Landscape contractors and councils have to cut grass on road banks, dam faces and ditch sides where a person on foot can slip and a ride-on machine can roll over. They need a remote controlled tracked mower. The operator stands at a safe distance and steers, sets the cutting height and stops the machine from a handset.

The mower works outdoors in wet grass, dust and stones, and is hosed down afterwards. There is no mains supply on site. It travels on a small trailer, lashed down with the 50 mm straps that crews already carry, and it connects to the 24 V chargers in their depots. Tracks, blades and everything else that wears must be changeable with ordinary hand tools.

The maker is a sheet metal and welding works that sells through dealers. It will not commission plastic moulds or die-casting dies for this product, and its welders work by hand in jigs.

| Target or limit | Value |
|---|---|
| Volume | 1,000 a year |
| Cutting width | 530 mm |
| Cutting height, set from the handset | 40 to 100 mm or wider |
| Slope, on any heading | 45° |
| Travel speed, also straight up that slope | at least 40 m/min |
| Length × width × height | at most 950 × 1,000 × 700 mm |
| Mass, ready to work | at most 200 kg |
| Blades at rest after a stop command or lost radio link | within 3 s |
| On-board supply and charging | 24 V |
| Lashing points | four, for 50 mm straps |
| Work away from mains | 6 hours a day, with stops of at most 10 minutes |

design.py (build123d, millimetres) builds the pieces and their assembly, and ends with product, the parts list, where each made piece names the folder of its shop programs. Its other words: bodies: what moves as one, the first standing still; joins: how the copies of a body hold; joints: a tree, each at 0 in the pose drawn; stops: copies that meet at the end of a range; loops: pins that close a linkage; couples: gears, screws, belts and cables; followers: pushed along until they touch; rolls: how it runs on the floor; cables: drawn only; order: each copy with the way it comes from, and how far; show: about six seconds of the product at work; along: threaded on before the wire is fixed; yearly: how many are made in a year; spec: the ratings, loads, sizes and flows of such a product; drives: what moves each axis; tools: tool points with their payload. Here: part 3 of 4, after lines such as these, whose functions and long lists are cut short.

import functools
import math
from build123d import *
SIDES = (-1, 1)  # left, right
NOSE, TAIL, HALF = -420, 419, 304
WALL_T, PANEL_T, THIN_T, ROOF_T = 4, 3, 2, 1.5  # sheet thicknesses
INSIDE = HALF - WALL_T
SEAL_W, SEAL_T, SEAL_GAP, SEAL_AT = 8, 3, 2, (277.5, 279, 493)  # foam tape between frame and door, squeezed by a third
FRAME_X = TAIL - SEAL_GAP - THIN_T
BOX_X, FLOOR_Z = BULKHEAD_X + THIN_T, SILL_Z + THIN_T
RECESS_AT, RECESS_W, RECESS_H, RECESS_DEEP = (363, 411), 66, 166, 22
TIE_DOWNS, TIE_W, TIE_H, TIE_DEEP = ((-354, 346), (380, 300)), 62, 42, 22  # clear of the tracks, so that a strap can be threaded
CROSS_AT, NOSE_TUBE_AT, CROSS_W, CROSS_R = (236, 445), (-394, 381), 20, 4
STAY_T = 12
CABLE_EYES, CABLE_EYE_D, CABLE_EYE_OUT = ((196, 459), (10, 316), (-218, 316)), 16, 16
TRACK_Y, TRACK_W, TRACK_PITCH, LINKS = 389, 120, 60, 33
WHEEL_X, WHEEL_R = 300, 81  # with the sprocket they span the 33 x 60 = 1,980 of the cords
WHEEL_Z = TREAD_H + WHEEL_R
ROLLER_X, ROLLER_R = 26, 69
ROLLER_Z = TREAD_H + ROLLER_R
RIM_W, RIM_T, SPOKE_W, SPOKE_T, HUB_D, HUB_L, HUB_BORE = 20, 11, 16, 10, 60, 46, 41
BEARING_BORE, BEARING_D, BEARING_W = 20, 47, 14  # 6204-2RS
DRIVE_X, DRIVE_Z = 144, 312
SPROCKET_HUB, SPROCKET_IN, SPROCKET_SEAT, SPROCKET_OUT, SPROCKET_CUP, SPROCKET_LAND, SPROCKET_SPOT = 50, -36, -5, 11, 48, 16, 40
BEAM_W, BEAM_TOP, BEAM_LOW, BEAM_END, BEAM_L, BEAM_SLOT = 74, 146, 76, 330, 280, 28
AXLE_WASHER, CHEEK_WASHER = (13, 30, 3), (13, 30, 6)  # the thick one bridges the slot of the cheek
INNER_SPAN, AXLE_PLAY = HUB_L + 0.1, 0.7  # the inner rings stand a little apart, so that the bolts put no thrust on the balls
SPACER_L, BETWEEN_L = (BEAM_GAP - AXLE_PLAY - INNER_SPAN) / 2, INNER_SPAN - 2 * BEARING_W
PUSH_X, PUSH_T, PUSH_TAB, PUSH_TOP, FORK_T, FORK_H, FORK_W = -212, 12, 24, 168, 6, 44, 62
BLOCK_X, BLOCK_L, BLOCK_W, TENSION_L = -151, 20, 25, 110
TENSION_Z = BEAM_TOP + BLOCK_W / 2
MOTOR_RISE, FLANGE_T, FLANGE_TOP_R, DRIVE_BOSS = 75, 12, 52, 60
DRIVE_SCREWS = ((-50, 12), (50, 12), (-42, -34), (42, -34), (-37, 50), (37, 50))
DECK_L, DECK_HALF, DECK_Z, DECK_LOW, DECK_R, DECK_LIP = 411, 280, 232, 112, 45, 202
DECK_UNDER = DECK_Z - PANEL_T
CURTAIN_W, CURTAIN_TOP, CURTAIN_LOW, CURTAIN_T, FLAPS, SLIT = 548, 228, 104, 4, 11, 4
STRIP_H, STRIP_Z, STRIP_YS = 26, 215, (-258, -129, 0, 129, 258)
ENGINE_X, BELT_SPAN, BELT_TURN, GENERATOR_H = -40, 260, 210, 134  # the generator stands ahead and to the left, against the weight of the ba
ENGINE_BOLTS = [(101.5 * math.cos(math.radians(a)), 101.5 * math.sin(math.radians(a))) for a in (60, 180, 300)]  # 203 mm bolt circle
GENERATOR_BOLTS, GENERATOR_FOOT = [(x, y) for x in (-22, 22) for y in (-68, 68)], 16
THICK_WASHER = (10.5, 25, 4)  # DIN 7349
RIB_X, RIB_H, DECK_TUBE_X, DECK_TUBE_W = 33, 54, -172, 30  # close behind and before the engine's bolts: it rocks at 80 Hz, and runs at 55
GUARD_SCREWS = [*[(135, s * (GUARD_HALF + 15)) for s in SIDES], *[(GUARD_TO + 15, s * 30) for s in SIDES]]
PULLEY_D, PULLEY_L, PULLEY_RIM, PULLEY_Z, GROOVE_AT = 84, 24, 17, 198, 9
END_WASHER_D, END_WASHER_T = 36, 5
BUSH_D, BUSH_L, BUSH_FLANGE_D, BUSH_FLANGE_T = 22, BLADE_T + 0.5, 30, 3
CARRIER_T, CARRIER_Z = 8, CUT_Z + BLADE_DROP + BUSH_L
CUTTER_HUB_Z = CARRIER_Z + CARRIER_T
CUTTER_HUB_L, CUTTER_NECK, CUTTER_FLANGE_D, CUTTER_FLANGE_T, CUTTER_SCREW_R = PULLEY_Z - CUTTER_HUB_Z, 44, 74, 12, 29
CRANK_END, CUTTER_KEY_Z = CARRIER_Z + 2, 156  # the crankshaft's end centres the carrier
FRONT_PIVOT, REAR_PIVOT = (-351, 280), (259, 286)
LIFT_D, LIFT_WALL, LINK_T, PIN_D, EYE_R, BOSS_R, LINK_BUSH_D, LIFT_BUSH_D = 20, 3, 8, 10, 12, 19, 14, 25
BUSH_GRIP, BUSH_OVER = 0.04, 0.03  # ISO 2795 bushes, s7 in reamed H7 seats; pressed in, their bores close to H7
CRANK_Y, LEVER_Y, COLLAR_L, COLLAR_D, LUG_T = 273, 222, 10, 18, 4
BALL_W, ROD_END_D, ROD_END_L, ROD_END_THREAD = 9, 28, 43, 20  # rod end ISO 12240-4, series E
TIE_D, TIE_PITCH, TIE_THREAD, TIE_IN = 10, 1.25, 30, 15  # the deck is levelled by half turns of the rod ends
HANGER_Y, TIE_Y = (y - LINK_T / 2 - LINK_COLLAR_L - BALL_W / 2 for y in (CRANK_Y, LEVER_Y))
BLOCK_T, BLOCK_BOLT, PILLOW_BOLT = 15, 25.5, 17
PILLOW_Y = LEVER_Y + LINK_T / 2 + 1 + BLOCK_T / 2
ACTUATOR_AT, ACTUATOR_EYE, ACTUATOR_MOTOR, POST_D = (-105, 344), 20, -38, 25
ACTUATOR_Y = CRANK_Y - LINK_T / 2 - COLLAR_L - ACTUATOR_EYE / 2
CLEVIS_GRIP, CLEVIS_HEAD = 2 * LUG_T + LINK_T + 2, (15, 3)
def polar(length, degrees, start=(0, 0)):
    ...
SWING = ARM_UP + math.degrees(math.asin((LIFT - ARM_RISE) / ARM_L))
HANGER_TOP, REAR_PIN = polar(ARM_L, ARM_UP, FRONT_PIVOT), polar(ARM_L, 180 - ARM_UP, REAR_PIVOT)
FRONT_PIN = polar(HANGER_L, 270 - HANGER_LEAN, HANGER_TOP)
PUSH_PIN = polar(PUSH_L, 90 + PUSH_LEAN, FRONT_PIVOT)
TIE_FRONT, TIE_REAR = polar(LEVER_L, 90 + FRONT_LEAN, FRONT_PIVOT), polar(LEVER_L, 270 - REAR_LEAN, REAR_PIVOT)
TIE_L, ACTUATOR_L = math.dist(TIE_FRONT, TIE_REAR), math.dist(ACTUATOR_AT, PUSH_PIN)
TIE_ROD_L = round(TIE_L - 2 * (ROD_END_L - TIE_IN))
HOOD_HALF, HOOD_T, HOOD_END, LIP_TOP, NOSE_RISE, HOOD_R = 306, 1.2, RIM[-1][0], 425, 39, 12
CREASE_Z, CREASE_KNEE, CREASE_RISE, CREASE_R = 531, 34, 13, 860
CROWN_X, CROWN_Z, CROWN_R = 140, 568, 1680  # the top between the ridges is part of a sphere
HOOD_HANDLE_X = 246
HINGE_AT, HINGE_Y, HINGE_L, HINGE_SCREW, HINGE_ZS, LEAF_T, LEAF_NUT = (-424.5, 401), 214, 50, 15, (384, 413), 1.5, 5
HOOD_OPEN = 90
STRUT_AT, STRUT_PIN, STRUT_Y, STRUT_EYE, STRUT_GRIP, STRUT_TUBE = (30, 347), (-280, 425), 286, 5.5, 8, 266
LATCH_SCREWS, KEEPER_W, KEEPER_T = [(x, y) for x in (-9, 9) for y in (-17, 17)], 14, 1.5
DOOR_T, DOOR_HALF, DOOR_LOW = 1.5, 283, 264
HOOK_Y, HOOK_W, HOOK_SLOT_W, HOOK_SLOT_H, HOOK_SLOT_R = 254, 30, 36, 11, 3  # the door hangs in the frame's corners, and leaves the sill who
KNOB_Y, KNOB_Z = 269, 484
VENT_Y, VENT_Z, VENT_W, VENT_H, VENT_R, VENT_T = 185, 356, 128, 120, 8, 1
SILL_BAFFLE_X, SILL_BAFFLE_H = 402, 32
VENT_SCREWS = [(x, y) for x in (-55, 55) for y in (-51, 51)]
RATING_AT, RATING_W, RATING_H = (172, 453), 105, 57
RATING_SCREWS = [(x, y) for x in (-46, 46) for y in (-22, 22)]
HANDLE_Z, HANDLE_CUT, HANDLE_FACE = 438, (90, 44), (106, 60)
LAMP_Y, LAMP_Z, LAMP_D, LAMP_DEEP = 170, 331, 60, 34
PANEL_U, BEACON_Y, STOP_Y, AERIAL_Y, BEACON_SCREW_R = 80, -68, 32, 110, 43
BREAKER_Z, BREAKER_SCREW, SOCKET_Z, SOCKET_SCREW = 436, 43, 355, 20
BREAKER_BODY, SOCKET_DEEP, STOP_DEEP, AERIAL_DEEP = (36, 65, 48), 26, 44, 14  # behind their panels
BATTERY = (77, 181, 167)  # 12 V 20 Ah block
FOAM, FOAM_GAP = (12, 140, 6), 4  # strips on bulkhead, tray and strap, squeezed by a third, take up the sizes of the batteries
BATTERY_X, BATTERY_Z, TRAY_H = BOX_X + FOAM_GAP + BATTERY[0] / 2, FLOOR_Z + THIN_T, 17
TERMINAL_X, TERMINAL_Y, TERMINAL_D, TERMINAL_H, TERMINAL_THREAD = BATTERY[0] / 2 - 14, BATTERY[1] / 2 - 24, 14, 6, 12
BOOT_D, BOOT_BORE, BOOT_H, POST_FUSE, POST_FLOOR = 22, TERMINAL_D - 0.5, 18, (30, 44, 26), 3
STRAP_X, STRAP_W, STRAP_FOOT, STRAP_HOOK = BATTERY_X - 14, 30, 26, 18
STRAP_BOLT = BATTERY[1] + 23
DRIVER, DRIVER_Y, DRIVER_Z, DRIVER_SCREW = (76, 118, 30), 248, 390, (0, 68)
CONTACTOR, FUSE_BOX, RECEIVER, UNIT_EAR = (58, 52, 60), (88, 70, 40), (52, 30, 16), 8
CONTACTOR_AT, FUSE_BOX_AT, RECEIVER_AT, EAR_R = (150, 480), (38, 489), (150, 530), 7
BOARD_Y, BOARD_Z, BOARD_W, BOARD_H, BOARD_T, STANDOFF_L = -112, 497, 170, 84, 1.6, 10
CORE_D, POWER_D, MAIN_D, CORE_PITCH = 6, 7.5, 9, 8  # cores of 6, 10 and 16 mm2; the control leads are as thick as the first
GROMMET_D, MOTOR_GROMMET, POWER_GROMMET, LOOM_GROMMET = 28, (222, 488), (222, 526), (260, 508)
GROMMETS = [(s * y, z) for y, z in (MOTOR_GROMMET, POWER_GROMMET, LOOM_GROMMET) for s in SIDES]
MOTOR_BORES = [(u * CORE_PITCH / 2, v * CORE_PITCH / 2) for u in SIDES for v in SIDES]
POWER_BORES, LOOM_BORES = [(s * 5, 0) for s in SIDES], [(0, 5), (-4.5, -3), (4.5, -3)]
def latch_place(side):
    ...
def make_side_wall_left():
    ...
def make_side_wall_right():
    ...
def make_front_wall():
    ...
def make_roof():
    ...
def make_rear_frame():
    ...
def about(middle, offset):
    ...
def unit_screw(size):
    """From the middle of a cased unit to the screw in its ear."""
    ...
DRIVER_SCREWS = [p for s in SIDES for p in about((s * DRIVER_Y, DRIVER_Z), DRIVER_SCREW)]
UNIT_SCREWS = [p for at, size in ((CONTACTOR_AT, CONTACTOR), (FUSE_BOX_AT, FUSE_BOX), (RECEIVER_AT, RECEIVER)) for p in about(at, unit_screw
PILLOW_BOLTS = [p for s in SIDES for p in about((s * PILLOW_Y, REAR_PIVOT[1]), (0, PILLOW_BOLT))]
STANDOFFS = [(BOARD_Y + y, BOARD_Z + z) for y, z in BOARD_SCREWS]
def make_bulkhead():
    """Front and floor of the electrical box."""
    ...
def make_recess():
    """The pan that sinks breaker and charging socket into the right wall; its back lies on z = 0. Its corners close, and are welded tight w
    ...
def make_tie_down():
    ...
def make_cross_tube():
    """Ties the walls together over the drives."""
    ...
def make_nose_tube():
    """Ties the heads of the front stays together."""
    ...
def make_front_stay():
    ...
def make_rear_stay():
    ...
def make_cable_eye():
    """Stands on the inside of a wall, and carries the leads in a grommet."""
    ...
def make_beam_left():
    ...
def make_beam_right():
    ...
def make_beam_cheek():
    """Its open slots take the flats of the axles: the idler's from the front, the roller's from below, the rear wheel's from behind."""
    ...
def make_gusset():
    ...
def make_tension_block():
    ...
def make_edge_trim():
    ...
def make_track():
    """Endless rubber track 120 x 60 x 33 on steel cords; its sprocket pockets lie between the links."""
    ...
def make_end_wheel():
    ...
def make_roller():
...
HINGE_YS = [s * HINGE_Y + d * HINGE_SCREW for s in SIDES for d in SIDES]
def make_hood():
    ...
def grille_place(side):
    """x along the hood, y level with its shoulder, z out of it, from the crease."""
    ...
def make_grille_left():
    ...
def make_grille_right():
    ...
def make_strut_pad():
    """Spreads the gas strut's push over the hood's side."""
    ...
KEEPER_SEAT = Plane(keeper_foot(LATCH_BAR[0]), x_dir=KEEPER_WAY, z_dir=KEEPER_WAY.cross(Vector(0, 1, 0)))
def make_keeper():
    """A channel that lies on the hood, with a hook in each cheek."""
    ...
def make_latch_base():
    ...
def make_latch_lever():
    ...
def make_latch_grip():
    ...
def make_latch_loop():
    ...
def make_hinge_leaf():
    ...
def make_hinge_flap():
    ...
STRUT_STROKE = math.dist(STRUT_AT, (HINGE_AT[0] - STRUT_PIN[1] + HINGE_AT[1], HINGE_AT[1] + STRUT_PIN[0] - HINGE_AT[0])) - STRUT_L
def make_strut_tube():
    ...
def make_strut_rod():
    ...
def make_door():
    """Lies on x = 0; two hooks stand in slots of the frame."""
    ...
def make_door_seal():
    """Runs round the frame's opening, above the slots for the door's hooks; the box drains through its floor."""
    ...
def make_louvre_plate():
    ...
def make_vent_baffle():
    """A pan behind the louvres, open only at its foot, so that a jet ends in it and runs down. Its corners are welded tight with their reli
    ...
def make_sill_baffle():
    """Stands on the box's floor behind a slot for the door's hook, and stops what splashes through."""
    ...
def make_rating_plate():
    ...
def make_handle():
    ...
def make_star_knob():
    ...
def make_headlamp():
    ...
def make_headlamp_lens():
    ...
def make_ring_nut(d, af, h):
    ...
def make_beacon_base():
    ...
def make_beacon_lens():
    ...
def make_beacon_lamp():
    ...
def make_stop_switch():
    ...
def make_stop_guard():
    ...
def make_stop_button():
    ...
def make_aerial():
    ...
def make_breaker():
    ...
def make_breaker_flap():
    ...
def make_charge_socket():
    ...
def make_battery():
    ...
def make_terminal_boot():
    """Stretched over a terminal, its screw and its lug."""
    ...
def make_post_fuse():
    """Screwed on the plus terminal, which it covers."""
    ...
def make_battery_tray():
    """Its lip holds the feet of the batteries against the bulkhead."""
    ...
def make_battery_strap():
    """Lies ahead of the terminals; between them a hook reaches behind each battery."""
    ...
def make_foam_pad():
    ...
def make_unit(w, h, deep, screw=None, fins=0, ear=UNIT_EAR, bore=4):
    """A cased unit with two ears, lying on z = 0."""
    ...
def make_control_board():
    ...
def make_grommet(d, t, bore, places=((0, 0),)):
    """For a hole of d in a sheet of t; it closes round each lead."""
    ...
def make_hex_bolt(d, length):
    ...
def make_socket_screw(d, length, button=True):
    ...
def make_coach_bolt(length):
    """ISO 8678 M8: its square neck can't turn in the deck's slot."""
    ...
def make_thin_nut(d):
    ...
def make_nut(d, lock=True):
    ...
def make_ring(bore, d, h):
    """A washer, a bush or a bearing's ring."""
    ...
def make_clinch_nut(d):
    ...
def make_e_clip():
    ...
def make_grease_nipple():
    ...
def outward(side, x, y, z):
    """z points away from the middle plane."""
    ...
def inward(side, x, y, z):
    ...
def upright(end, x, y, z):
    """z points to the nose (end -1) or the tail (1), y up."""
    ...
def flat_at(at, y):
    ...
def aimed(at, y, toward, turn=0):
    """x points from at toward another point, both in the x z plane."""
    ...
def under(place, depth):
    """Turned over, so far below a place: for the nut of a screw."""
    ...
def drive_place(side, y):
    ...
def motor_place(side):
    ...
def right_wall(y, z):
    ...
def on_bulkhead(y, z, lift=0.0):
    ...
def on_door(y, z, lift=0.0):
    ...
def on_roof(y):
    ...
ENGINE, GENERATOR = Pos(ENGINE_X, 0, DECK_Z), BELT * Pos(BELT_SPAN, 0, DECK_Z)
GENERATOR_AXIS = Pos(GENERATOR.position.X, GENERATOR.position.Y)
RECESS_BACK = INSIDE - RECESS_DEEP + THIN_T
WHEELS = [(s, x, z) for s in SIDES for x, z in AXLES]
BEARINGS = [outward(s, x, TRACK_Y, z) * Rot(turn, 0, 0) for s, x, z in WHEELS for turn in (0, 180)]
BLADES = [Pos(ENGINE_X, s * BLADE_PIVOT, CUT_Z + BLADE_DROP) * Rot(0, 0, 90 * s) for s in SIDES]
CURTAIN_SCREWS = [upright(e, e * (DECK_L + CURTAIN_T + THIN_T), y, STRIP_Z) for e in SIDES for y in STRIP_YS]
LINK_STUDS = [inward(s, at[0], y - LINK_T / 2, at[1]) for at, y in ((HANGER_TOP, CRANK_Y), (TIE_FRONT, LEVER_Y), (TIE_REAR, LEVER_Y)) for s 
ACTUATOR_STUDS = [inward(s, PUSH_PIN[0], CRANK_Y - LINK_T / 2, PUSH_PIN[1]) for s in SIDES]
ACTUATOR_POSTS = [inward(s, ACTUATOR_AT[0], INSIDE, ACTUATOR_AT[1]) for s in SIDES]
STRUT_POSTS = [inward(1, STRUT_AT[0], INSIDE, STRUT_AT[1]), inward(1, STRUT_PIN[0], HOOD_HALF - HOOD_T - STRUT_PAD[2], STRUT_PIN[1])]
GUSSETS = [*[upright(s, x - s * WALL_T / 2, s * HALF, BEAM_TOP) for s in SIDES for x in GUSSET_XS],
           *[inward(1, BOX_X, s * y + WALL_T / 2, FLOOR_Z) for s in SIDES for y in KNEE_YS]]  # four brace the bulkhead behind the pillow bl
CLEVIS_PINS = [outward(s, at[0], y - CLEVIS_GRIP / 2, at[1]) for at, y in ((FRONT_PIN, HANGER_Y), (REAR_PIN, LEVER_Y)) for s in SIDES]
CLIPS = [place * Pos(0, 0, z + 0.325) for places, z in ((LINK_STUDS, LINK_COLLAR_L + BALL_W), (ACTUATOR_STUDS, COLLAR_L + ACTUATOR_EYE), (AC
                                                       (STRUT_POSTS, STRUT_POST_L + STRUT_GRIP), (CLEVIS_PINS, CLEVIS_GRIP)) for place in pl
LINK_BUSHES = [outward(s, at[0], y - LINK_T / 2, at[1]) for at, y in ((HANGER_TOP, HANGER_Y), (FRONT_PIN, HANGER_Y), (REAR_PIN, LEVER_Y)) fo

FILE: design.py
ROD_ENDS = [aimed(at, s * TIE_Y, other) * Rot(0, 90, 0) for s in SIDES for at, other in ((TIE_FRONT, TIE_REAR), (TIE_REAR, TIE_FRONT))]
TERMINALS = [Pos(BATTERY_X + TERMINAL_X, s * BATTERY[1] / 2 + e * TERMINAL_Y, BATTERY_Z + BATTERY[2]) for s in SIDES for e in SIDES]  # from minus to plus
EYES = [upright(1, x - PANEL_T / 2, s * INSIDE, z) * Rot(0, 0, 90 * s) for s in SIDES for x, z in CABLE_EYES]
HINGE_SCREWS = [upright(-1, NOSE, y, z) for z in HINGE_ZS for y in HINGE_YS]
# M4 screws with nuts: place, and the thickness that they clamp
DOOR_SCREWS = [(on_door(y + u, z + v, VENT_T), DOOR_T + VENT_T) for y, z, some in ((-VENT_Y, VENT_Z, VENT_SCREWS), (VENT_Y, VENT_Z, VENT_SCREWS), (*RATING_AT, RATING_SCREWS)) for u, v in some]
PANEL_SCREWS = [*[(latch_place(s) * Pos(*at, 2), 2 + ROOF_T) for s in SIDES for at in LATCH_SCREWS], *[(on_roof(BEACON_Y) * Pos(*polar(BEACON_SCREW_R, a), 4), 4 + ROOF_T) for a in (60, 180, 300)],
                *[(right_wall(RECESS_BACK + 4, BREAKER_Z + s * BREAKER_SCREW), 4 + THIN_T) for s in SIDES], *[(right_wall(RECESS_BACK + 3, SOCKET_Z) * Pos(s * SOCKET_SCREW, 0), 3 + THIN_T) for s in SIDES]]
FOAM_PADS = [*[Pos(STRAP_X, s * BATTERY[1] / 2, BATTERY_Z + BATTERY[2] + FOAM_GAP) for s in SIDES], *[outward(s, STRAP_X, BATTERY[1] + FOAM_GAP, BATTERY_Z + BATTERY[2] / 2) for s in SIDES],
             *[Pos(BATTERY_X + e * (BATTERY[0] / 2 + FOAM_GAP), s * BATTERY[1] / 2, z - FOAM[0] / 2) * Rot(0, 90 * e, 0)
               for e, z in ((1, FLOOR_Z + TRAY_H), (-1, FLOOR_Z + TRAY_H), (-1, BATTERY_Z + BATTERY[2] - 10)) for s in SIDES]]
HOOD_HANDLE = Pos(CROWN_X, 0, CROWN_Z - CROWN_R) * Rot(0, math.degrees(math.asin((HOOD_HANDLE_X - CROWN_X) / CROWN_R)), 0) * Pos(0, 0, math.sqrt(CROWN_R ** 2 - HANDLE_CUT[1] ** 2 / 4)) * Rot(0, 0, -90)

if __name__ == "__main__":
    tie_down, cheek, gusset, tension_block, trim = make_tie_down(), make_beam_cheek(), make_gusset(), make_tension_block(), make_edge_trim()
    track, end_wheel, roller, sprocket, axle, spacer = make_track(), make_end_wheel(), make_roller(), make_sprocket(), make_axle(), make_axle_spacer()
    fork_leg, push_plate, drive_flange, gearmotor, gear_shaft, drive_key = make_fork_leg(), make_push_plate(), make_drive_flange(), make_gearmotor(), make_gearmotor_shaft(), make_key(DRIVE_KEY_L)
    end_washer, front_lug, rear_lug, curtain, strip, pulley = make_pulley_washer(), make_front_lug(), make_rear_lug(), make_curtain(), make_curtain_strip(), make_pulley()
    blade, blade_bush, front_crank, tie_lever, rear_crank = make_blade(), make_blade_bush(), make_front_crank(), make_tie_lever(), make_rear_crank()
    tie_rod, hanger, link_stud, actuator_stud, actuator_post, strut_post = make_tie_rod(), make_hanger(), make_link_stud(), make_actuator_stud(), make_actuator_post(), make_strut_post()
    clevis_pin, pivot_block, pillow_block, actuator, actuator_rod = make_clevis_pin(), make_pivot_block(), make_pillow_block(), make_actuator(), make_actuator_rod()
    keeper, latch_base, latch_lever, latch_grip, latch_loop, leaf, flap = make_keeper(), make_latch_base(), make_latch_lever(), make_latch_grip(), make_latch_loop(), make_hinge_leaf(), make_hinge_flap()
    cable_eye, handle, between, standoff = make_cable_eye(), make_handle(), make_bearing_spacer(), make_ring_nut(3, 5.5, STANDOFF_L)
    louvres, knob, lamp, lens, lamp_nut, battery, boot = make_louvre_plate(), make_star_knob(), make_headlamp(), make_headlamp_lens(), make_ring_nut(LAMP_D, 68, 7), make_battery(), make_terminal_boot()
    clip, nipple, foam_pad, driver = make_e_clip(), make_grease_nipple(), make_foam_pad(), make_unit(*DRIVER, DRIVER_SCREW, fins=7, ear=3, bore=4.5)
    front_stay, rear_stay, rod_end, rod_nut, coach_bolt, eye_grommet = make_front_stay(), make_rear_stay(), make_rod_end(), make_thin_nut(TIE_D), make_coach_bolt(35), make_grommet(CABLE_EYE_D, PANEL_T, CABLE_EYE_D - 3)
    motor_grommet, power_grommet, grommet = (make_grommet(GROMMET_D, THIN_T, d, bores) for d, bores in ((CORE_D, MOTOR_BORES), (POWER_D, POWER_BORES), (CORE_D, LOOM_BORES)))
    vent_baffle, sill_baffle = make_vent_baffle(), make_sill_baffle()
    assembly = Compound(children=[
        Pos(0, WALL_T / 2 - HALF) * make_side_wall_left(),  # Left wall-1
        Pos(0, HALF - WALL_T / 2) * make_side_wall_right(),  # Right wall-1
        Pos() * make_front_wall(),  # Front wall-1
        Pos() * make_roof(),  # Roof-1
        Pos(FRAME_X, 0) * make_rear_frame(),  # Rear frame-1
        Pos() * make_bulkhead(),  # Bulkhead-1
        right_wall(INSIDE - RECESS_DEEP, RECESS_AT[1]) * make_recess(),  # Recess-1
        flat_at(CROSS_AT, 0) * make_cross_tube(),  # Cross tube-1
        flat_at(NOSE_TUBE_AT, 0) * make_nose_tube(),  # Nose tube-1
        *[Pos(0, s * (INSIDE - STAY_T / 2)) * front_stay for s in SIDES],  # Front stay
        *[Pos(0, s * (INSIDE - STAY_T / 2)) * rear_stay for s in SIDES],  # Rear stay
        *[place * cable_eye for place in EYES],  # Cable eye
        *[place * Pos(0, CABLE_EYE_OUT) * eye_grommet for place in EYES],  # Eye grommet
        *[outward(s, x, HALF, z) * tie_down for s in SIDES for x, z in TIE_DOWNS],  # Tie-down
        Pos(0, -TRACK_Y) * make_beam_left(),  # Left beam-1
        Pos(0, TRACK_Y) * make_beam_right(),  # Right beam-1
        *[Pos(0, s * (TRACK_Y - BEAM_W / 2 + WALL_T / 2)) * cheek for s in SIDES],  # Beam cheek
        *[place * gusset for place in GUSSETS],  # Gusset
        *[upright(1, BLOCK_X, s * TRACK_Y, TENSION_Z) * tension_block for s in SIDES],  # Tension block
        *[place * actuator_post for place in ACTUATOR_POSTS],  # Actuator post
        *[place * strut_post for place in STRUT_POSTS],  # Strut post
        *[Pos(0, s * (HALF - WALL_T / 2)) * trim for s in SIDES],  # Edge trim
        *[Pos(0, s * TRACK_Y) * track for s in SIDES],  # Track
        *[outward(s, x, TRACK_Y, z) * end_wheel for s, x, z in WHEELS if x != ROLLER_X],  # End wheel

        *[outward(s, ROLLER_X, TRACK_Y, ROLLER_Z) * roller for s in SIDES],  # Roller
        *[outward(s, x, TRACK_Y, z) * Rot(0, 0, 90 * (x == ROLLER_X)) * axle for s, x, z in WHEELS],  # Axle
        *[place * Pos(0, 0, BETWEEN_L / 2) * make_ring(BEARING_BORE, 28.6, BEARING_W) for place in BEARINGS],  # Inner ring
        *[place * Pos(0, 0, HUB_L / 2 - BEARING_W) * make_ring(29.2, BEARING_D, BEARING_W) for place in BEARINGS],  # Outer ring
        *[outward(s, x, TRACK_Y - BETWEEN_L / 2, z) * between for s, x, z in WHEELS],  # Bearing spacer
        *[place * Pos(0, 0, INNER_SPAN / 2) * spacer for place in BEARINGS],  # Axle spacer
        *[place * Pos(0, 0, BEAM_W / 2) * make_ring(*AXLE_WASHER) for place in BEARINGS[::2]],  # Axle washer
        *[place * Pos(0, 0, BEAM_W / 2) * make_ring(*CHEEK_WASHER) for place in BEARINGS[1::2]],  # Cheek washer
        *[place * Pos(0, 0, BEAM_W / 2 + (AXLE_WASHER, CHEEK_WASHER)[k % 2][2]) * make_hex_bolt(12, 25) for k, place in enumerate(BEARINGS)],  # Axle bolt
        *[Pos(-WHEEL_X, s * TRACK_Y + d * (FORK_W - FORK_T) / 2, WHEEL_Z) * fork_leg for s in SIDES for d in SIDES],  # Fork leg
        *[Pos(PUSH_X, s * TRACK_Y, WHEEL_Z) * push_plate for s in SIDES],  # Push plate
        *[upright(1, PUSH_X + PUSH_T + TENSION_L, s * TRACK_Y, TENSION_Z) * make_hex_bolt(12, TENSION_L) for s in SIDES],  # Tension screw
        *[upright(1, BLOCK_X + BLOCK_L, s * TRACK_Y, TENSION_Z) * make_nut(12, False) for s in SIDES],  # Tension nut
        *[motor_place(s) * gearmotor for s in SIDES],  # Gearmotor
        *[drive_place(s, INSIDE) * gear_shaft for s in SIDES],  # Gearmotor shaft
        *[Pos(DRIVE_X, s * (HALF + FLANGE_T / 2), DRIVE_Z) * drive_flange for s in SIDES],  # Drive flange
        *[outward(s, DRIVE_X + x, HALF + FLANGE_T, DRIVE_Z + z) * make_socket_screw(8, 30, False) for s in SIDES for x, z in DRIVE_SCREWS],  # Drive screw
        *[drive_place(s, INSIDE + GEAR_BOSS + 2) * drive_key for s in SIDES],  # Drive key
        *[drive_place(s, TRACK_Y) * sprocket for s in SIDES],  # Sprocket
        *[drive_place(s, TRACK_Y + SPROCKET_SEAT) * make_ring(13, 35, 5) for s in SIDES],  # Sprocket washer
        *[drive_place(s, TRACK_Y + SPROCKET_SEAT + 5) * make_nut(12) for s in SIDES],  # Sprocket nut
        flat_at(FRONT_PIVOT, 0) * Rot(90, 0, 0) * make_front_shaft(),  # Front shaft-1
        flat_at(REAR_PIVOT, 0) * Rot(90, 0, 0) * make_rear_shaft(),  # Rear shaft-1
        *[flat_at(FRONT_PIVOT, s * CRANK_Y) * front_crank for s in SIDES],  # Front crank
        *[flat_at(FRONT_PIVOT, s * LEVER_Y) * tie_lever for s in SIDES],  # Tie lever
        *[flat_at(REAR_PIVOT, s * LEVER_Y) * rear_crank for s in SIDES],  # Rear crank
        *[place * link_stud for place in LINK_STUDS],  # Link stud
        *[place * actuator_stud for place in ACTUATOR_STUDS],  # Actuator stud
        *[place * Pos(0, 0, (TIE_L - TIE_ROD_L) / 2) * tie_rod for place in ROD_ENDS[::2]],  # Tie rod
        *[place * rod_end for place in ROD_ENDS],  # Rod end
        *[place * Pos(0, 0, ROD_END_L) * rod_nut for place in ROD_ENDS],  # Rod nut
        *[aimed(HANGER_TOP, s * HANGER_Y, FRONT_PIN) * hanger for s in SIDES],  # Hanger
        *[place * make_ring(PIN_D + BUSH_OVER, LINK_BUSH_D + BUSH_GRIP, LINK_T) for place in LINK_BUSHES],  # Link bush
        *[place * clevis_pin for place in CLEVIS_PINS],  # Clevis pin
        *[place * clip for place in CLIPS],  # E-clip
        *[flat_at(FRONT_PIVOT, s * (INSIDE - BLOCK_T / 2)) * pivot_block for s in SIDES],  # Pivot block
        *[flat_at(REAR_PIVOT, s * PILLOW_Y) * pillow_block for s in SIDES],  # Pillow block
        *[outward(s, at[0], y - BLOCK_T / 2, at[1]) * make_ring(LIFT_D + BUSH_OVER, LIFT_BUSH_D + BUSH_GRIP, BLOCK_T) for at, y in ((FRONT_PIVOT, INSIDE - BLOCK_T / 2), (REAR_PIVOT, PILLOW_Y)) for s in SIDES],  # Shaft bush
        *[outward(s, FRONT_PIVOT[0] + d * BLOCK_BOLT, HALF, FRONT_PIVOT[1]) * make_hex_bolt(8, 16) for s in SIDES for d in SIDES],  # Pivot bolt
        *[on_bulkhead(*at) * make_hex_bolt(6, 12) for at in PILLOW_BOLTS],  # Pillow bolt
        *[outward(s, FRONT_PIVOT[0], HALF, FRONT_PIVOT[1]) * nipple for s in SIDES],  # Grease nipple
        *[aimed(ACTUATOR_AT, s * ACTUATOR_Y, PUSH_PIN, 180) * actuator for s in SIDES],  # Actuator
        *[aimed(ACTUATOR_AT, s * ACTUATOR_Y, PUSH_PIN, 180) * actuator_rod for s in SIDES],  # Actuator rod
        Pos() * make_deck(),  # Deck-1
        Pos(RIB_X, 0, DECK_UNDER) * make_deck_rib(),  # Deck rib-1
        Pos(DECK_TUBE_X, 0, DECK_Z + DECK_TUBE_W / 2) * make_deck_tube(),  # Deck tube-1
        *[flat_at(FRONT_PIN, s * HANGER_Y + d * (CLEVIS_GRIP - LUG_T) / 2) * front_lug for s in SIDES for d in SIDES],  # Front lug
        *[flat_at(REAR_PIN, s * LEVER_Y + d * (CLEVIS_GRIP - LUG_T) / 2) * rear_lug for s in SIDES for d in SIDES],  # Rear lug
        *[upright(e, e * DECK_L, 0, STRIP_Z) * curtain for e in SIDES],  # Curtain
        *[upright(e, e * (DECK_L + CURTAIN_T), 0, STRIP_Z) * strip for e in SIDES],  # Curtain strip
        *[place * make_socket_screw(6, 20) for place in CURTAIN_SCREWS],  # Curtain screw
        *[under(place, THIN_T + CURTAIN_T + PANEL_T) * make_nut(6) for place in CURTAIN_SCREWS],  # Curtain nut
        ENGINE * make_engine_block(),  # Engine block-1
        ENGINE * make_engine_cowl(),  # Engine cowl-1
        ENGINE * make_air_filter(),  # Air filter-1
        ENGINE * make_muffler(),  # Muffler-1
        ENGINE * make_fuel_tank(),  # Fuel tank-1
        ENGINE * make_crankshaft(),  # Crankshaft-1
        *[under(ENGINE * Pos(*at), PANEL_T) * make_ring(*THICK_WASHER) for at in ENGINE_BOLTS],  # Engine washer
        *[under(ENGINE * Pos(*at), PANEL_T + THICK_WASHER[2]) * make_hex_bolt(10, 25) for at in ENGINE_BOLTS],  # Engine bolt
        GENERATOR * make_generator(),  # Generator-1
        GENERATOR_AXIS * Pos(0, 0, DECK_Z) * make_generator_rotor(),  # Generator rotor-1
        *[under(GENERATOR * Pos(*at), PANEL_T) * coach_bolt for at in GENERATOR_BOLTS],  # Generator bolt
        *[GENERATOR * Pos(*at, GENERATOR_FOOT) * make_ring(8.4, 16, 1.6) for at in GENERATOR_BOLTS],  # Generator washer
        *[GENERATOR * Pos(*at, GENERATOR_FOOT + 1.6) * make_nut(8) for at in GENERATOR_BOLTS],  # Generator nut
        Pos(ENGINE_X, 0, CUTTER_KEY_Z) * make_key(CUTTER_KEY_L),  # Cutter key-1
        GENERATOR_AXIS * Pos(0, 0, PULLEY_Z + 3) * make_key(GENERATOR_KEY_L),  # Generator key-1
        *[axis * Pos(0, 0, PULLEY_Z) * pulley for axis in (Pos(ENGINE_X, 0), GENERATOR_AXIS)],  # Pulley
        BELT * Pos(0, 0, PULLEY_Z) * make_v_belt(),  # V-belt-1
        *[under(place, 0) * end_washer for place in (GENERATOR_AXIS * Pos(0, 0, PULLEY_Z), Pos(ENGINE_X, 0, CARRIER_Z))],  # Pulley washer
        under(GENERATOR_AXIS * Pos(0, 0, PULLEY_Z), END_WASHER_T) * make_hex_bolt(10, 25),  # Pulley bolt-1
        BELT * make_belt_guard(),  # Belt guard-1
        *[BELT * Pos(*at, DECK_Z) * make_clinch_nut(6) for at in GUARD_SCREWS],  # Guard nut
        *[under(BELT * Pos(*at, DECK_UNDER), THIN_T) * make_hex_bolt(6, 12) for at in GUARD_SCREWS],  # Guard bolt
        Pos(ENGINE_X, 0, CUTTER_HUB_Z) * make_cutter_hub(),  # Cutter hub-1
        Pos(ENGINE_X, 0, CARRIER_Z) * make_carrier(),  # Carrier-1
        under(Pos(ENGINE_X, 0, CARRIER_Z), END_WASHER_T) * make_hex_bolt(10, 30),  # Cutter bolt-1
        *[under(Pos(ENGINE_X, s * CUTTER_SCREW_R, CARRIER_Z), 0) * make_hex_bolt(8, 20) for s in SIDES],  # Carrier bolt
        *[place * blade for place in BLADES],  # Blade
        *[place * blade_bush for place in BLADES],  # Blade bush
        *[under(place, BUSH_FLANGE_T) * make_hex_bolt(10, 35) for place in BLADES],  # Blade bolt
        *[place * Pos(0, 0, BUSH_L + CARRIER_T) * make_ring(*THICK_WASHER) for place in BLADES],  # Blade washer
        *[place * Pos(0, 0, BUSH_L + CARRIER_T + THICK_WASHER[2]) * make_nut(10) for place in BLADES],  # Blade nut
        Pos() * make_hood(),  # Hood-1
        grille_place(-1) * make_grille_left(),  # Left grille-1
        grille_place(1) * make_grille_right(),  # Right grille-1
        inward(1, STRUT_PIN[0], HOOD_HALF - HOOD_T, STRUT_PIN[1]) * Rot(0, 0, CREASE_RISE) * make_strut_pad(),  # Strut pad-1
        *[latch_place(s) * KEEPER_SEAT.location * keeper for s in SIDES],  # Keeper
        *[flat_at(HINGE_AT, s * HINGE_Y) * leaf for s in SIDES],  # Hinge leaf
        *[flat_at(HINGE_AT, s * HINGE_Y) * flap for s in SIDES],  # Hinge flap
        *[place * make_socket_screw(5, 10) for place in HINGE_SCREWS],  # Hinge screw
        aimed(STRUT_AT, STRUT_Y, STRUT_PIN, 180) * make_strut_tube(),  # Strut tube-1
        aimed(STRUT_AT, STRUT_Y, STRUT_PIN, 180) * make_strut_rod(),  # Strut rod-1
        *[latch_place(s) * latch_base for s in SIDES],  # Latch base
        *[latch_place(s) * latch_lever for s in SIDES],  # Latch lever
        *[latch_place(s) * latch_grip for s in SIDES],  # Latch grip
        *[latch_place(s) * latch_loop for s in SIDES],  # Latch loop
        Pos(TAIL, 0) * make_door(),  # Door-1
        *[on_door(s * VENT_Y, VENT_Z, -DOOR_T) * vent_baffle for s in SIDES],  # Vent baffle
        Pos(TAIL - SEAL_GAP, 0) * make_door_seal(),  # Door seal-1
        *[on_door(s * VENT_Y, VENT_Z) * louvres for s in SIDES],  # Louvre plate
        on_door(*RATING_AT) * make_rating_plate(),  # Rating plate-1
        *[place * handle for place in (on_door(0, HANDLE_Z), HOOD_HANDLE)],  # Handle
        *[place * make_socket_screw(4, 8) for place, _ in DOOR_SCREWS],  # Door screw
        *[under(place, grip) * make_nut(4) for place, grip in DOOR_SCREWS],  # Door nut
        *[upright(-1, FRAME_X, s * KNOB_Y, KNOB_Z) * make_clinch_nut(6) for s in SIDES],  # Knob nut
        *[on_door(s * KNOB_Y, KNOB_Z) * knob for s in SIDES],  # Star knob
        *[upright(-1, NOSE, s * LAMP_Y, LAMP_Z) * lamp for s in SIDES],  # Headlamp
        *[upright(-1, NOSE, s * LAMP_Y, LAMP_Z) * lens for s in SIDES],  # Headlamp lens
        *[upright(1, NOSE + PANEL_T, s * LAMP_Y, LAMP_Z) * lamp_nut for s in SIDES],  # Headlamp nut
        on_roof(BEACON_Y) * make_beacon_base(),  # Beacon base-1
        on_roof(BEACON_Y) * make_beacon_lamp(),  # Beacon lamp-1
        on_roof(BEACON_Y) * make_beacon_lens(),  # Beacon lens-1
        on_roof(STOP_Y) * make_stop_switch(),  # Stop switch-1
        on_roof(STOP_Y) * make_stop_guard(),  # Stop guard-1
        on_roof(STOP_Y) * make_stop_button(),  # Stop button-1
        under(on_roof(STOP_Y), ROOF_T) * make_ring_nut(22, 28, 7),  # Stop nut-1
        on_roof(AERIAL_Y) * make_aerial(),  # Aerial-1
        under(on_roof(AERIAL_Y), ROOF_T) * make_ring_nut(12, 17, 4),  # Aerial nut-1
        right_wall(RECESS_BACK, BREAKER_Z) * make_breaker(),  # Breaker-1
        right_wall(RECESS_BACK, BREAKER_Z) * make_breaker_flap(),  # Breaker flap-1
        right_wall(RECESS_BACK, SOCKET_Z) * make_charge_socket(),  # Charging socket-1
        *[place * make_socket_screw(4, 10) for place, _ in PANEL_SCREWS],  # Panel screw
        *[under(place, grip) * make_clinch_nut(4) for place, grip in PANEL_SCREWS],  # Panel nut
        *[upright(1, SILL_BAFFLE_X, s * HOOK_Y, FLOOR_Z) * sill_baffle for s in SIDES],  # Sill baffle
        Pos(BATTERY_X, 0, FLOOR_Z) * make_battery_tray(),  # Battery tray-1
        *[Pos(BATTERY_X, s * BATTERY[1] / 2, BATTERY_Z) * battery for s in SIDES],  # Battery
        *[place * boot for place in TERMINALS[:3]],  # Terminal boot
        TERMINALS[3] * make_post_fuse(),  # Post fuse-1
        *[place * Pos(0, 0, TERMINAL_H + up) * make_socket_screw(5, 10) for place, up in zip(TERMINALS, (0, 0, 0, POST_FLOOR))],  # Terminal screw
        Pos(STRAP_X, 0, FLOOR_Z) * make_battery_strap(),  # Battery strap-1
        *[place * foam_pad for place in FOAM_PADS],  # Foam pad
        *[Pos(STRAP_X, s * STRAP_BOLT, FLOOR_Z + THIN_T) * make_hex_bolt(6, 12) for s in SIDES],  # Strap bolt
        *[under(Pos(STRAP_X, s * STRAP_BOLT, FLOOR_Z), THIN_T) * make_clinch_nut(6) for s in SIDES],  # Strap nut
        *[on_bulkhead(s * DRIVER_Y, DRIVER_Z) * driver for s in SIDES],  # Motor driver
        on_bulkhead(*CONTACTOR_AT) * make_unit(*CONTACTOR),  # Contactor-1
        on_bulkhead(*FUSE_BOX_AT) * make_unit(*FUSE_BOX),  # Fuse box-1
        on_bulkhead(*RECEIVER_AT) * make_unit(*RECEIVER),  # Receiver-1
        *[on_bulkhead(*at, 3) * make_socket_screw(4, 10) for at in DRIVER_SCREWS],  # Driver screw
        *[under(on_bulkhead(*at), THIN_T) * make_clinch_nut(4) for at in DRIVER_SCREWS],  # Driver nut
        *[under(on_bulkhead(*at), THIN_T) * make_socket_screw(4, 8) for at in UNIT_SCREWS],  # Unit screw
        *[on_bulkhead(*at) * standoff for at in STANDOFFS],  # Standoff
        *[under(on_bulkhead(*at), THIN_T) * make_socket_screw(3, 6) for at in STANDOFFS],  # Standoff screw
        on_bulkhead(BOARD_Y, BOARD_Z, STANDOFF_L) * make_control_board(),  # Control board-1
        *[on_bulkhead(*at, STANDOFF_L + BOARD_T) * make_socket_screw(3, 6) for at in STANDOFFS],  # Board screw
        *[on_bulkhead(*at, -THIN_T) * motor_grommet for at in GROMMETS[:2]],  # Motor grommet
        *[on_bulkhead(*at, -THIN_T) * power_grommet for at in GROMMETS[2:4]],  # Power grommet
        *[on_bulkhead(*at, -THIN_T) * grommet for at in GROMMETS[4:]],  # Grommet
    ])


# ================================================================ the product
def named(name, *numbers):
    return [f"{name}-{n}" for n in numbers]


def every(name, count, first=1):
    return named(name, *range(first, first + count))


def made(name, material, finish, **more):
    return {name: {"folder": name.lower().replace(" ", "_").replace("-", "_"), "material": material, "finish": finish, **more}}


def bought(name, what, finish=None, material=None, grams=None, **more):
    return {name: {"bought": what, **{k: v for k, v in (("finish", finish), ("material", material), ("grams", grams)) if v}, **more}}


def thread(d, pitch, a, b, male=False):
    return {"male": male, "d": d, "pitch": pitch, "from": list(a), "to": list(b)}


def put(copies, way=None, travel=None, **more):
    return {"put": [copies] if isinstance(copies, str) else copies, **({"from": list(way), "travel": travel} if way else {}), **more}


def group(name, *steps):
    return {"group": name, "steps": list(steps)}


def xyz(at, y=0):
    return [at[0], y, at[1]]


def hinge(name, on, at, axis=(0, 1, 0), **more):
    return {"name": name, "type": "hinge", "on": on, "moves": name, "at": list(at), "axis": list(axis), **more}


def slide(name, on, at, axis, travel, **more):
    return {"name": name, "type": "slide", "on": on, "moves": name, "at": list(at), "axis": list(axis), "range": travel, **more}


def turns(travel):
    """The angle that moves a tension screw so far."""
    return travel / M12_PITCH * 360


def screw(name, on, side, travel, **more):
    """On the axis of a tension screw."""
    return {"name": name, "type": "screw", "on": on, "moves": name, "at": [BLOCK_X, side * TRACK_Y, TENSION_Z], "axis": list(BEHIND), "pitch": M12_PITCH, "range": [turns(t) for t in travel], **more}


def way_of(place, local=(0, 0, 1)):
    return list((place * Pos(*local)).position - place.position)


def pointing(a, b):
    return list(Vector(b[0] - a[0], 0, b[1] - a[1]).normalized())


STEEL, BLACK, ORANGE, ZINC = "mild steel S235", "#1c1c1e paint", "#f57a14 paint", "zinc steel"
M12_PITCH = 1.75
UP, DOWN, AHEAD, BEHIND = (0, 0, 1), (0, 0, -1), (-1, 0, 0), (1, 0, 0)
HANDS = ((1, -1, "left"), (2, 1, "right"))  # a copy's number, its side, and the side's name
GEARMOTOR = "geared brushless motor 24 V 600 W 3000 rpm, 42:1, with Hall sensors and spring brake"
ENGINE_NAME = ("petrol engine, single cylinder four-stroke motor 196 cm3 4.5 kW, vertical shaft 25 mm, 24 V electric start, throttle servo, spark arrester, "
               "spring-applied flywheel brake 8 N m with ignition cut-out, held off by a 24 V solenoid")
BEARING = "sealed ball bearing 6204-2RS"
GENERATOR_NAME = "permanent magnet generator 28 V 1500 W with built-in rectifier, charge regulator 27.6 V 55 A and fan"
ACTUATOR_NAME = "linear actuator 24 V 1000 N 66 mm with self-locking screw and end switches"
LATCH, HINGE, STRUT, STOP = "adjustable toggle latch 100 kg", "butt hinge 50 mm with M5 weld nuts", "gas strut 8/18, 150 N, 200 mm", "emergency stop switch 22 mm, latching, break contact, with guard"
LAMP, BEACON, BREAKER = "LED lamp 24 V 5 W, 60 mm panel mount", "LED beacon 24 V 3 W", "two pole circuit breaker 80 A DC with flap"
EARS = {size: [thread(4, 0.7, (*at, 0), (*at, UNIT_EAR)) for at in about((0, 0), unit_screw(size))] for size in (CONTACTOR, FUSE_BOX, RECEIVER)}

pieces = {}
for name in ("Left wall", "Right wall", "Rear frame", "Tie-down"):
    pieces |= made(name, "structural steel S355", BLACK)
for name in ("Front wall", "Roof", "Bulkhead", "Recess", "Cross tube", "Nose tube", "Front stay", "Rear stay", "Left beam", "Right beam", "Beam cheek", "Gusset", "Battery tray", "Sill baffle", "Cable eye",
             "Actuator post", "Strut post", "Fork leg", "Push plate", "Deck", "Deck rib", "Deck tube", "Front lug", "Rear lug", "Curtain strip", "Belt guard", "Battery strap"):
    pieces |= made(name, STEEL, BLACK)
for name in ("Rear shaft", "Front crank", "Tie lever", "Rear crank", "Link stud", "Actuator stud", "Hanger", "Pivot block", "Pillow block"):
    pieces |= made(name, STEEL, ZINC)

for piece in (
    made("End wheel", "cast iron", "#262628 paint"), made("Roller", "cast iron", "#262628 paint"), made("Sprocket", "ductile iron", "#2e2e30 paint"),
    made("Tension block", STEEL, BLACK, threads=[thread(12, M12_PITCH, (0, 0, 0), (0, 0, BLOCK_L))]), made("Bearing spacer", STEEL, ZINC),
    made("Front shaft", "structural steel S355", ZINC), made("Axle", "steel C45", ZINC), made("Axle spacer", STEEL, ZINC), made("Clevis pin", "steel C45", ZINC), made("Drive flange", "aluminium 5052-H32", "aluminium"),
    made("Pulley", "steel C45", ZINC), made("Pulley washer", "structural steel S355", ZINC), made("Cutter hub", "steel C45", ZINC), made("Blade", "wear steel 450 HB", "dark grey paint"),
    made("Tie rod", STEEL, ZINC, threads=[thread(TIE_D, TIE_PITCH, (0, 0, a), (0, 0, b), True) for a, b in ((0, TIE_THREAD), (TIE_ROD_L, TIE_ROD_L - TIE_THREAD))]),
    made("Carrier", "structural steel S355", ZINC), made("Blade bush", "steel C45", "blackened steel"), made("Curtain", "rubber NR", "black rubber"),
    made("Hood", "steel DC01", ORANGE), made("Left grille", "steel DC01", BLACK), made("Right grille", "steel DC01", BLACK),
    made("Strut pad", STEEL, ORANGE), made("Keeper", STEEL, ORANGE), made("Door", "steel DC01", ORANGE), made("Vent baffle", "steel DC01", ORANGE), made("Louvre plate", "steel DC01", BLACK),
    made("Rating plate", "aluminium 5052-H32", "black paint"), made("Control board", "FR4", "green plastic"),
    bought("Track", "rubber track 120 x 60 x 33 with steel cords and cores", "#25282b rubber", "rubber NR", 9800),
    bought("Edge trim", "clip-on edge trim for 4 mm sheet, with a steel carrier", "black rubber", "rubber EPDM", 70),
    bought("Inner ring", BEARING, "steel", "bearing steel 100Cr6", 32), bought("Outer ring", BEARING, "steel", "bearing steel 100Cr6", 74),
    bought("Gearmotor", GEARMOTOR, "aluminium", "aluminium A380", 8400, threads=[thread(8, 1.25, (*at, 0), (*at, -18)) for at in DRIVE_SCREWS]),
    bought("Gearmotor shaft", GEARMOTOR, "steel", "steel C45", 600, threads=[thread(12, M12_PITCH, (0, 0, GEAR_END), (0, 0, GEAR_END + GEAR_STUD), True)]),
    bought("Engine block", ENGINE_NAME, "aluminium", "aluminium A380", 11800, threads=[thread(10, 1.5, (*at, 0), (*at, 20)) for at in ENGINE_BOLTS]),
    bought("Engine cowl", ENGINE_NAME, "black plastic", "PP", 1100), bought("Air filter", ENGINE_NAME, "#2a2a2c plastic", "PP", 700),
    bought("Muffler", ENGINE_NAME, "blackened steel", "steel DC01", 1100), bought("Fuel tank", ENGINE_NAME, "black plastic", "HDPE", 500),
    bought("Crankshaft", ENGINE_NAME, "steel", "steel C45", 900, threads=[thread(10, 1.5, (0, 0, CRANK_END - DECK_Z), (0, 0, CRANK_END - DECK_Z + 28))]),
    bought("Generator", GENERATOR_NAME, "black paint", "aluminium A380", 5400),
    bought("Generator rotor", GENERATOR_NAME, "steel", "steel C45", 640, threads=[thread(10, 1.5, (0, 0, PULLEY_Z + 1 - DECK_Z), (0, 0, PULLEY_Z + 23 - DECK_Z))]),
    bought("V-belt", "V-belt SPZ 772", "black rubber", "rubber CR", 56),
    bought("Actuator", ACTUATOR_NAME, "black paint", "aluminium 6063-T6", 950), bought("Actuator rod", ACTUATOR_NAME, "stainless steel", "stainless steel 304", 200),
    bought("Rod end", "rod end ISO 12240-4, bore 10, M10x1.25, maintenance-free", ZINC, "steel C45", threads=[thread(TIE_D, TIE_PITCH, (0, 0, ROD_END_L), (0, 0, ROD_END_L - ROD_END_THREAD))]),
    bought("Generator bolt", "cup head square neck bolt ISO 8678 M8x35", ZINC, "bolt steel 23MnB4", threads=[thread(8, 1.25, (0, 0, -35), (0, 0, -13), True)]),
    *(bought(name, f"parallel key DIN 6885 B 8 x 7 x {length}", "steel", "steel C45") for name, length in (("Drive key", DRIVE_KEY_L), ("Cutter key", CUTTER_KEY_L), ("Generator key", GENERATOR_KEY_L))),
    bought("Link bush", f"sintered bronze bush {PIN_D} x {LINK_BUSH_D} x {LINK_T}", "bronze", "sintered bronze"), bought("Shaft bush", f"sintered bronze bush {LIFT_D} x {LIFT_BUSH_D} x {BLOCK_T}", "bronze", "sintered bronze"),
    bought("Grease nipple", "grease nipple DIN 71412 M6", "brass", "brass C360", threads=[thread(6, 1, (0, 0, 0), (0, 0, -WALL_T), True)]),
    *(bought(name, HINGE, "stainless steel", "stainless steel 304", threads=[thread(5, 0.8, *((NOSE + t + deep - HINGE_AT[0], s * HINGE_SCREW, z - HINGE_AT[1]) for deep in (0, LEAF_T + LEAF_NUT))) for s in SIDES])
      for name, t, z in zip(("Hinge leaf", "Hinge flap"), (PANEL_T, HOOD_T), HINGE_ZS)),
    bought("Strut tube", STRUT, "black paint", STEEL, 170), bought("Strut rod", STRUT, "chrome", "steel C45", 110),
    *(bought(name, LATCH, ZINC, STEEL) for name in ("Latch base", "Latch lever", "Latch loop")), bought("Latch grip", LATCH, "#d8202c plastic", "PVC"),
    bought("Handle", "snap-in recessed handle 106 x 60", "#a9a9ab plastic", "ABS"),
    bought("Star knob", "flat star knob 26 mm with stud M6x12", "black plastic", "PA6", 12, threads=[thread(6, 1, (0, 0, 0), (0, 0, -12), True)]),
    bought("Headlamp", LAMP, "black plastic", "aluminium A380", 110, threads=[thread(LAMP_D, 2, (0, 0, 0), (0, 0, -26), True)]), bought("Headlamp lens", LAMP, "#fff8e8 plastic", "PC", 14),
    bought("Headlamp nut", "lamp ring nut M60x2", "black plastic", "PA6", threads=[thread(LAMP_D, 2, (0, 0, 0), (0, 0, 7))]),
    bought("Beacon base", BEACON, "black plastic", "ABS", 45), bought("Beacon lamp", BEACON, "#ffa010 plastic", "PC", 40), bought("Beacon lens", BEACON, "clear", "PC", 35),
    bought("Stop switch", STOP, "black plastic", "PA6", 50, threads=[thread(22, 1.5, (0, 0, 0), (0, 0, -16), True)]), bought("Stop guard", STOP, "#f5d90a plastic", "ABS", 20),
    bought("Stop button", STOP, "#d8202c plastic", "ABS", 12), bought("Stop nut", "switch ring nut M22x1.5", "black plastic", "PA6", threads=[thread(22, 1.5, (0, 0, 0), (0, 0, 7))]),
    bought("Aerial", "puck aerial 2.4 GHz", "#333335 plastic", "ABS", 45, threads=[thread(12, 1, (0, 0, 0), (0, 0, -AERIAL_DEEP), True)]),
    bought("Aerial nut", "aerial nut M12x1", ZINC, STEEL, threads=[thread(12, 1, (0, 0, 0), (0, 0, 4))]),
    bought("Breaker", BREAKER, "#b9c2c8 plastic", "PA6 V0", 260), bought("Breaker flap", BREAKER, "clear", "PC", 22),
    bought("Charging socket", "charging socket 24 V 10 A with fuse and cap", "black plastic", "PA6", 35),
    bought("Battery", "sealed lead battery 12 V 20 Ah", "#38383a plastic", "ABS", 6000,
           threads=[thread(5, 0.8, *((TERMINAL_X, s * TERMINAL_Y, BATTERY[2] + TERMINAL_H - deep) for deep in (0, TERMINAL_THREAD))) for s in SIDES]),
    bought("Foam pad", "self-adhesive EPDM foam tape 12 x 6, 140 long", "black rubber", "foam"),
    bought("Motor driver", "brushless motor driver 24 V 35 A, 70 A peak", "aluminium", "aluminium 6063-T6", 420), bought("Contactor", "contactor 150 A DC, coil 24 V", "black plastic", "PA6 V0", 380, threads=EARS[CONTACTOR]),
    bought("Fuse box", "covered fuse box with minus bar and fuses of 50, 50, 50 and 10 A", "black plastic", "PA6 V0", 220, threads=EARS[FUSE_BOX]),
    bought("Receiver", "radio receiver 2.4 GHz 5 V, serial output", "black plastic", "ABS", 25, threads=EARS[RECEIVER]),
    bought("Post fuse", "covered battery terminal fuse block with fuses of 75 and 15 A", "#c02020 plastic", "PA6 V0", 80), bought("Terminal boot", "battery terminal boot", "black rubber", "rubber EPDM"),
    bought("Door seal", f"self-adhesive EPDM foam tape {SEAL_W} x {SEAL_T}, 1.6 m long", "black rubber", "foam"), bought("Eye grommet", f"grommet for a {CABLE_EYE_D} mm hole", "black rubber", "rubber EPDM"),
    *(bought(name, f"split sealing grommet for a {GROMMET_D} mm hole and {len(bores)} leads of {d} mm", "black rubber", "rubber EPDM")
      for name, d, bores in (("Motor grommet", CORE_D, MOTOR_BORES), ("Power grommet", POWER_D, POWER_BORES), ("Grommet", CORE_D, LOOM_BORES))),
    *(bought(name, "washer DIN 7349 10.5 x 25 x 4", ZINC, STEEL) for name in ("Engine washer", "Blade washer")),
    bought("Standoff", f"hexagon spacer M3 x {STANDOFF_L}", "brass", "brass C360", threads=[thread(3, 0.5, (0, 0, 0), (0, 0, STANDOFF_L))]),
    bought("Axle washer", "large washer 13 x 30 x 3", ZINC, STEEL), bought("Cheek washer", "washer DIN 7349 13 x 30 x 6", ZINC, STEEL), bought("Sprocket washer", "hardened washer DIN 6340 13 x 35 x 5", ZINC, STEEL),
    bought("Drive screw", "ISO4762 M8x30", "blackened steel"), bought("Curtain screw", "ISO7380 M6x20", "blackened steel"),
):
    pieces |= piece
# Bolts are of class 8.8; each screw that has no lock nut goes in with medium thread locker.
for what, names in {"ISO4017 M12x25": ["Axle bolt"], f"ISO4017 M12x{TENSION_L}": ["Tension screw"], "ISO4032 M12": ["Tension nut"], "ISO7040 M12": ["Sprocket nut"], "DIN6799 7": ["E-clip"],
                    "ISO4017 M8x16": ["Pivot bolt"], "ISO4017 M6x12": ["Pillow bolt", "Guard bolt", "Strap bolt"], "ISO7040 M6": ["Curtain nut"],
                    "ISO7089 M8": ["Generator washer"], "ISO7040 M8": ["Generator nut"], "ISO4017 M8x20": ["Carrier bolt"], "CLINCH M6": ["Guard nut", "Knob nut", "Strap nut"],
                    "ISO4017 M10x30": ["Cutter bolt"], "ISO4017 M10x35": ["Blade bolt"], "ISO4017 M10x25": ["Pulley bolt", "Engine bolt"], "ISO7040 M10": ["Blade nut"], "ISO4035 M10x1.25": ["Rod nut"],
                    "ISO7380 M5x10": ["Hinge screw", "Terminal screw"], "CLINCH M4": ["Panel nut", "Driver nut"], "ISO7380 M4x8": ["Door screw", "Unit screw"], "ISO7380 M4x10": ["Panel screw", "Driver screw"],
                    "ISO10511 M4": ["Door nut"], "ISO7380 M3x6": ["Standoff screw", "Board screw"]}.items():
    for name in names:
        pieces |= bought(name, what, ZINC)

BOX_GROMMETS = [copy for name in ("Motor grommet", "Power grommet", "Grommet") for copy in every(name, 2)]
ENGINE_PARTS = ["Engine block-1", "Engine cowl-1", "Air filter-1", "Muffler-1", "Fuel tank-1"]
bodies = {
    "frame": ["Left wall-1"],
    "lift": ["Front shaft-1", *every("Front crank", 2), *every("Tie lever", 2), *every("Link stud", 4), *every("Actuator stud", 2), *named("E-clip", 1, 2, 3, 4, 7, 8)],
    "rear shaft": ["Rear shaft-1", *every("Rear crank", 2), *named("Link stud", 5, 6), *named("E-clip", 5, 6), *named("Link bush", 5, 6)],
    "deck": ["Deck-1", "Deck rib-1", "Deck tube-1", *every("Front lug", 4), *every("Rear lug", 4), *every("Curtain", 2), *every("Curtain strip", 2), *every("Curtain screw", 10), *every("Curtain nut", 10),
             *ENGINE_PARTS, *every("Engine washer", 3), *every("Engine bolt", 3), "Generator-1", *every("Generator washer", 4), *every("Generator bolt", 4), *every("Generator nut", 4),
             "V-belt-1", "Belt guard-1", *every("Guard nut", 4), *every("Guard bolt", 4), *every("Clevis pin", 4), *every("E-clip", 4, 13)],
    "cutter": ["Crankshaft-1", "Cutter key-1", "Pulley-1", "Cutter hub-1", "Carrier-1", "Pulley washer-2", "Cutter bolt-1",
               *(copy for part in ("Carrier bolt", "Blade bush", "Blade bolt", "Blade washer", "Blade nut") for copy in every(part, 2))],
    "generator": ["Generator rotor-1", "Generator key-1", "Pulley-2", "Pulley washer-1", "Pulley bolt-1"],
    "hood": ["Hood-1", "Left grille-1", "Right grille-1", "Handle-2", "Strut pad-1", "Strut post-2", "E-clip-12", *every("Keeper", 2), *every("Hinge flap", 2), *every("Hinge screw", 4, 5)],
    "strut": ["Strut tube-1"], "strut rod": ["Strut rod-1"], "stop button": ["Stop button-1"],
}
joints = [
    hinge("lift", "frame", xyz(FRONT_PIVOT), range=[0, SWING]),  # the deck goes from 120 down to 30
    hinge("rear shaft", "frame", xyz(REAR_PIVOT)),
    hinge("deck", "rear shaft", xyz(REAR_PIN)),
    hinge("cutter", "deck", (ENGINE_X, 0, DECK_Z), DOWN),
    hinge("generator", "deck", GENERATOR.position, DOWN),
    hinge("hood", "frame", xyz(HINGE_AT), (0, -1, 0), range=[0, HOOD_OPEN], holds_by=["Strut tube-1", "Strut rod-1"], after={f"{hand} {part}": angle for *_, hand in HANDS for part, angle in (("latch", 90), ("loop", 170))}),
    hinge("strut", "frame", xyz(STRUT_AT, STRUT_Y)),
    slide("strut rod", "strut", xyz(STRUT_PIN, STRUT_Y), pointing(STRUT_AT, STRUT_PIN), [0, STRUT_STROKE]),
    slide("stop button", "frame", on_roof(STOP_Y).position, way_of(on_roof(STOP_Y), DOWN), [0, 4], holds_by=["Stop switch-1", "Stop button-1"]),
]
loops = [{"between": ["strut rod", "hood"], "at": xyz(STRUT_PIN, STRUT_Y), "axis": [0, 1, 0]}]
couples = [{"follows": "generator", "drive": "cutter", "between": ["Pulley-2", "Pulley-1"], "belt": "V-belt-1"}]
stops = [{"joint": "hood", "at": 0, "between": ["Hood-1", "Edge trim-1"]}, {"joint": "hood", "at": HOOD_OPEN, "between": ["Strut tube-1", "Strut rod-1"]},
         {"joint": "stop button", "at": 4, "between": ["Stop button-1", "Stop switch-1"]}]
# 4.5 kW at 3,300 rpm; with 2 N m of drag, the flywheel's brake stops 0.05 kg m2 in 1.7 s
drives = [{"joint": "cutter", "by": ["Engine block-1", "Crankshaft-1"], "rated": 13, "peak": 14, "speed": 19800, "brake": True}]
# MIG welds; the hood's fittings and the door's baffles are TIG tacked, the tray is welded across its ends, and each crank is welded on the face that looks away from its bearing
joins = [[a, b, "weld"] for a, b in (
    *((wall, other) for wall in ("Left wall-1", "Right wall-1") for other in ("Bulkhead-1", "Front wall-1", "Roof-1", "Rear frame-1", "Cross tube-1")),
    ("Roof-1", "Rear frame-1"), ("Roof-1", "Bulkhead-1"), ("Bulkhead-1", "Rear frame-1"), ("Recess-1", "Right wall-1"), ("Strut post-1", "Right wall-1"),
    *((part, "Bulkhead-1") for part in ("Battery tray-1", *every("Sill baffle", 2), *every("Gusset", 4, 13))), *((part, "Door-1") for part in every("Vent baffle", 2)), ("Strut pad-1", "Hood-1"), ("Strut post-2", "Strut pad-1"),
    *(("Deck-1", part) for part in ("Deck rib-1", "Deck tube-1", *every("Front lug", 4), *every("Rear lug", 4))))]
joins += [[part, "Hood-1", "glue"] for part in ("Left grille-1", "Right grille-1")]
joins += [[part, on, "glue"] for on, parts in (("Battery strap-1", every("Foam pad", 4)), ("Battery tray-1", every("Foam pad", 2, 5)), ("Bulkhead-1", every("Foam pad", 4, 7)), ("Rear frame-1", ["Door seal-1"])) for part in parts]
joins += [[part, f"Battery-{k // 2 + 1}", "press"] for k, part in enumerate(every("Terminal boot", 3))]
joins += [["Handle-1", "Door-1", "snap"], ["Handle-2", "Hood-1", "snap"]]
joins += [[part, sheet, "press"] for sheet, parts in (("Deck-1", every("Guard nut", 4)), ("Rear frame-1", every("Knob nut", 2)), ("Roof-1", every("Panel nut", 11)), ("Recess-1", every("Panel nut", 4, 12)),
                                                    ("Bulkhead-1", [*every("Driver nut", 4), *every("Strap nut", 2)])) for part in parts]
joins += [[part, "Bulkhead-1", "snap"] for part in BOX_GROMMETS] + [[part, eye, "snap"] for part, eye in zip(every("Eye grommet", 6), every("Cable eye", 6))]
followers, sides, gear = [], [], []
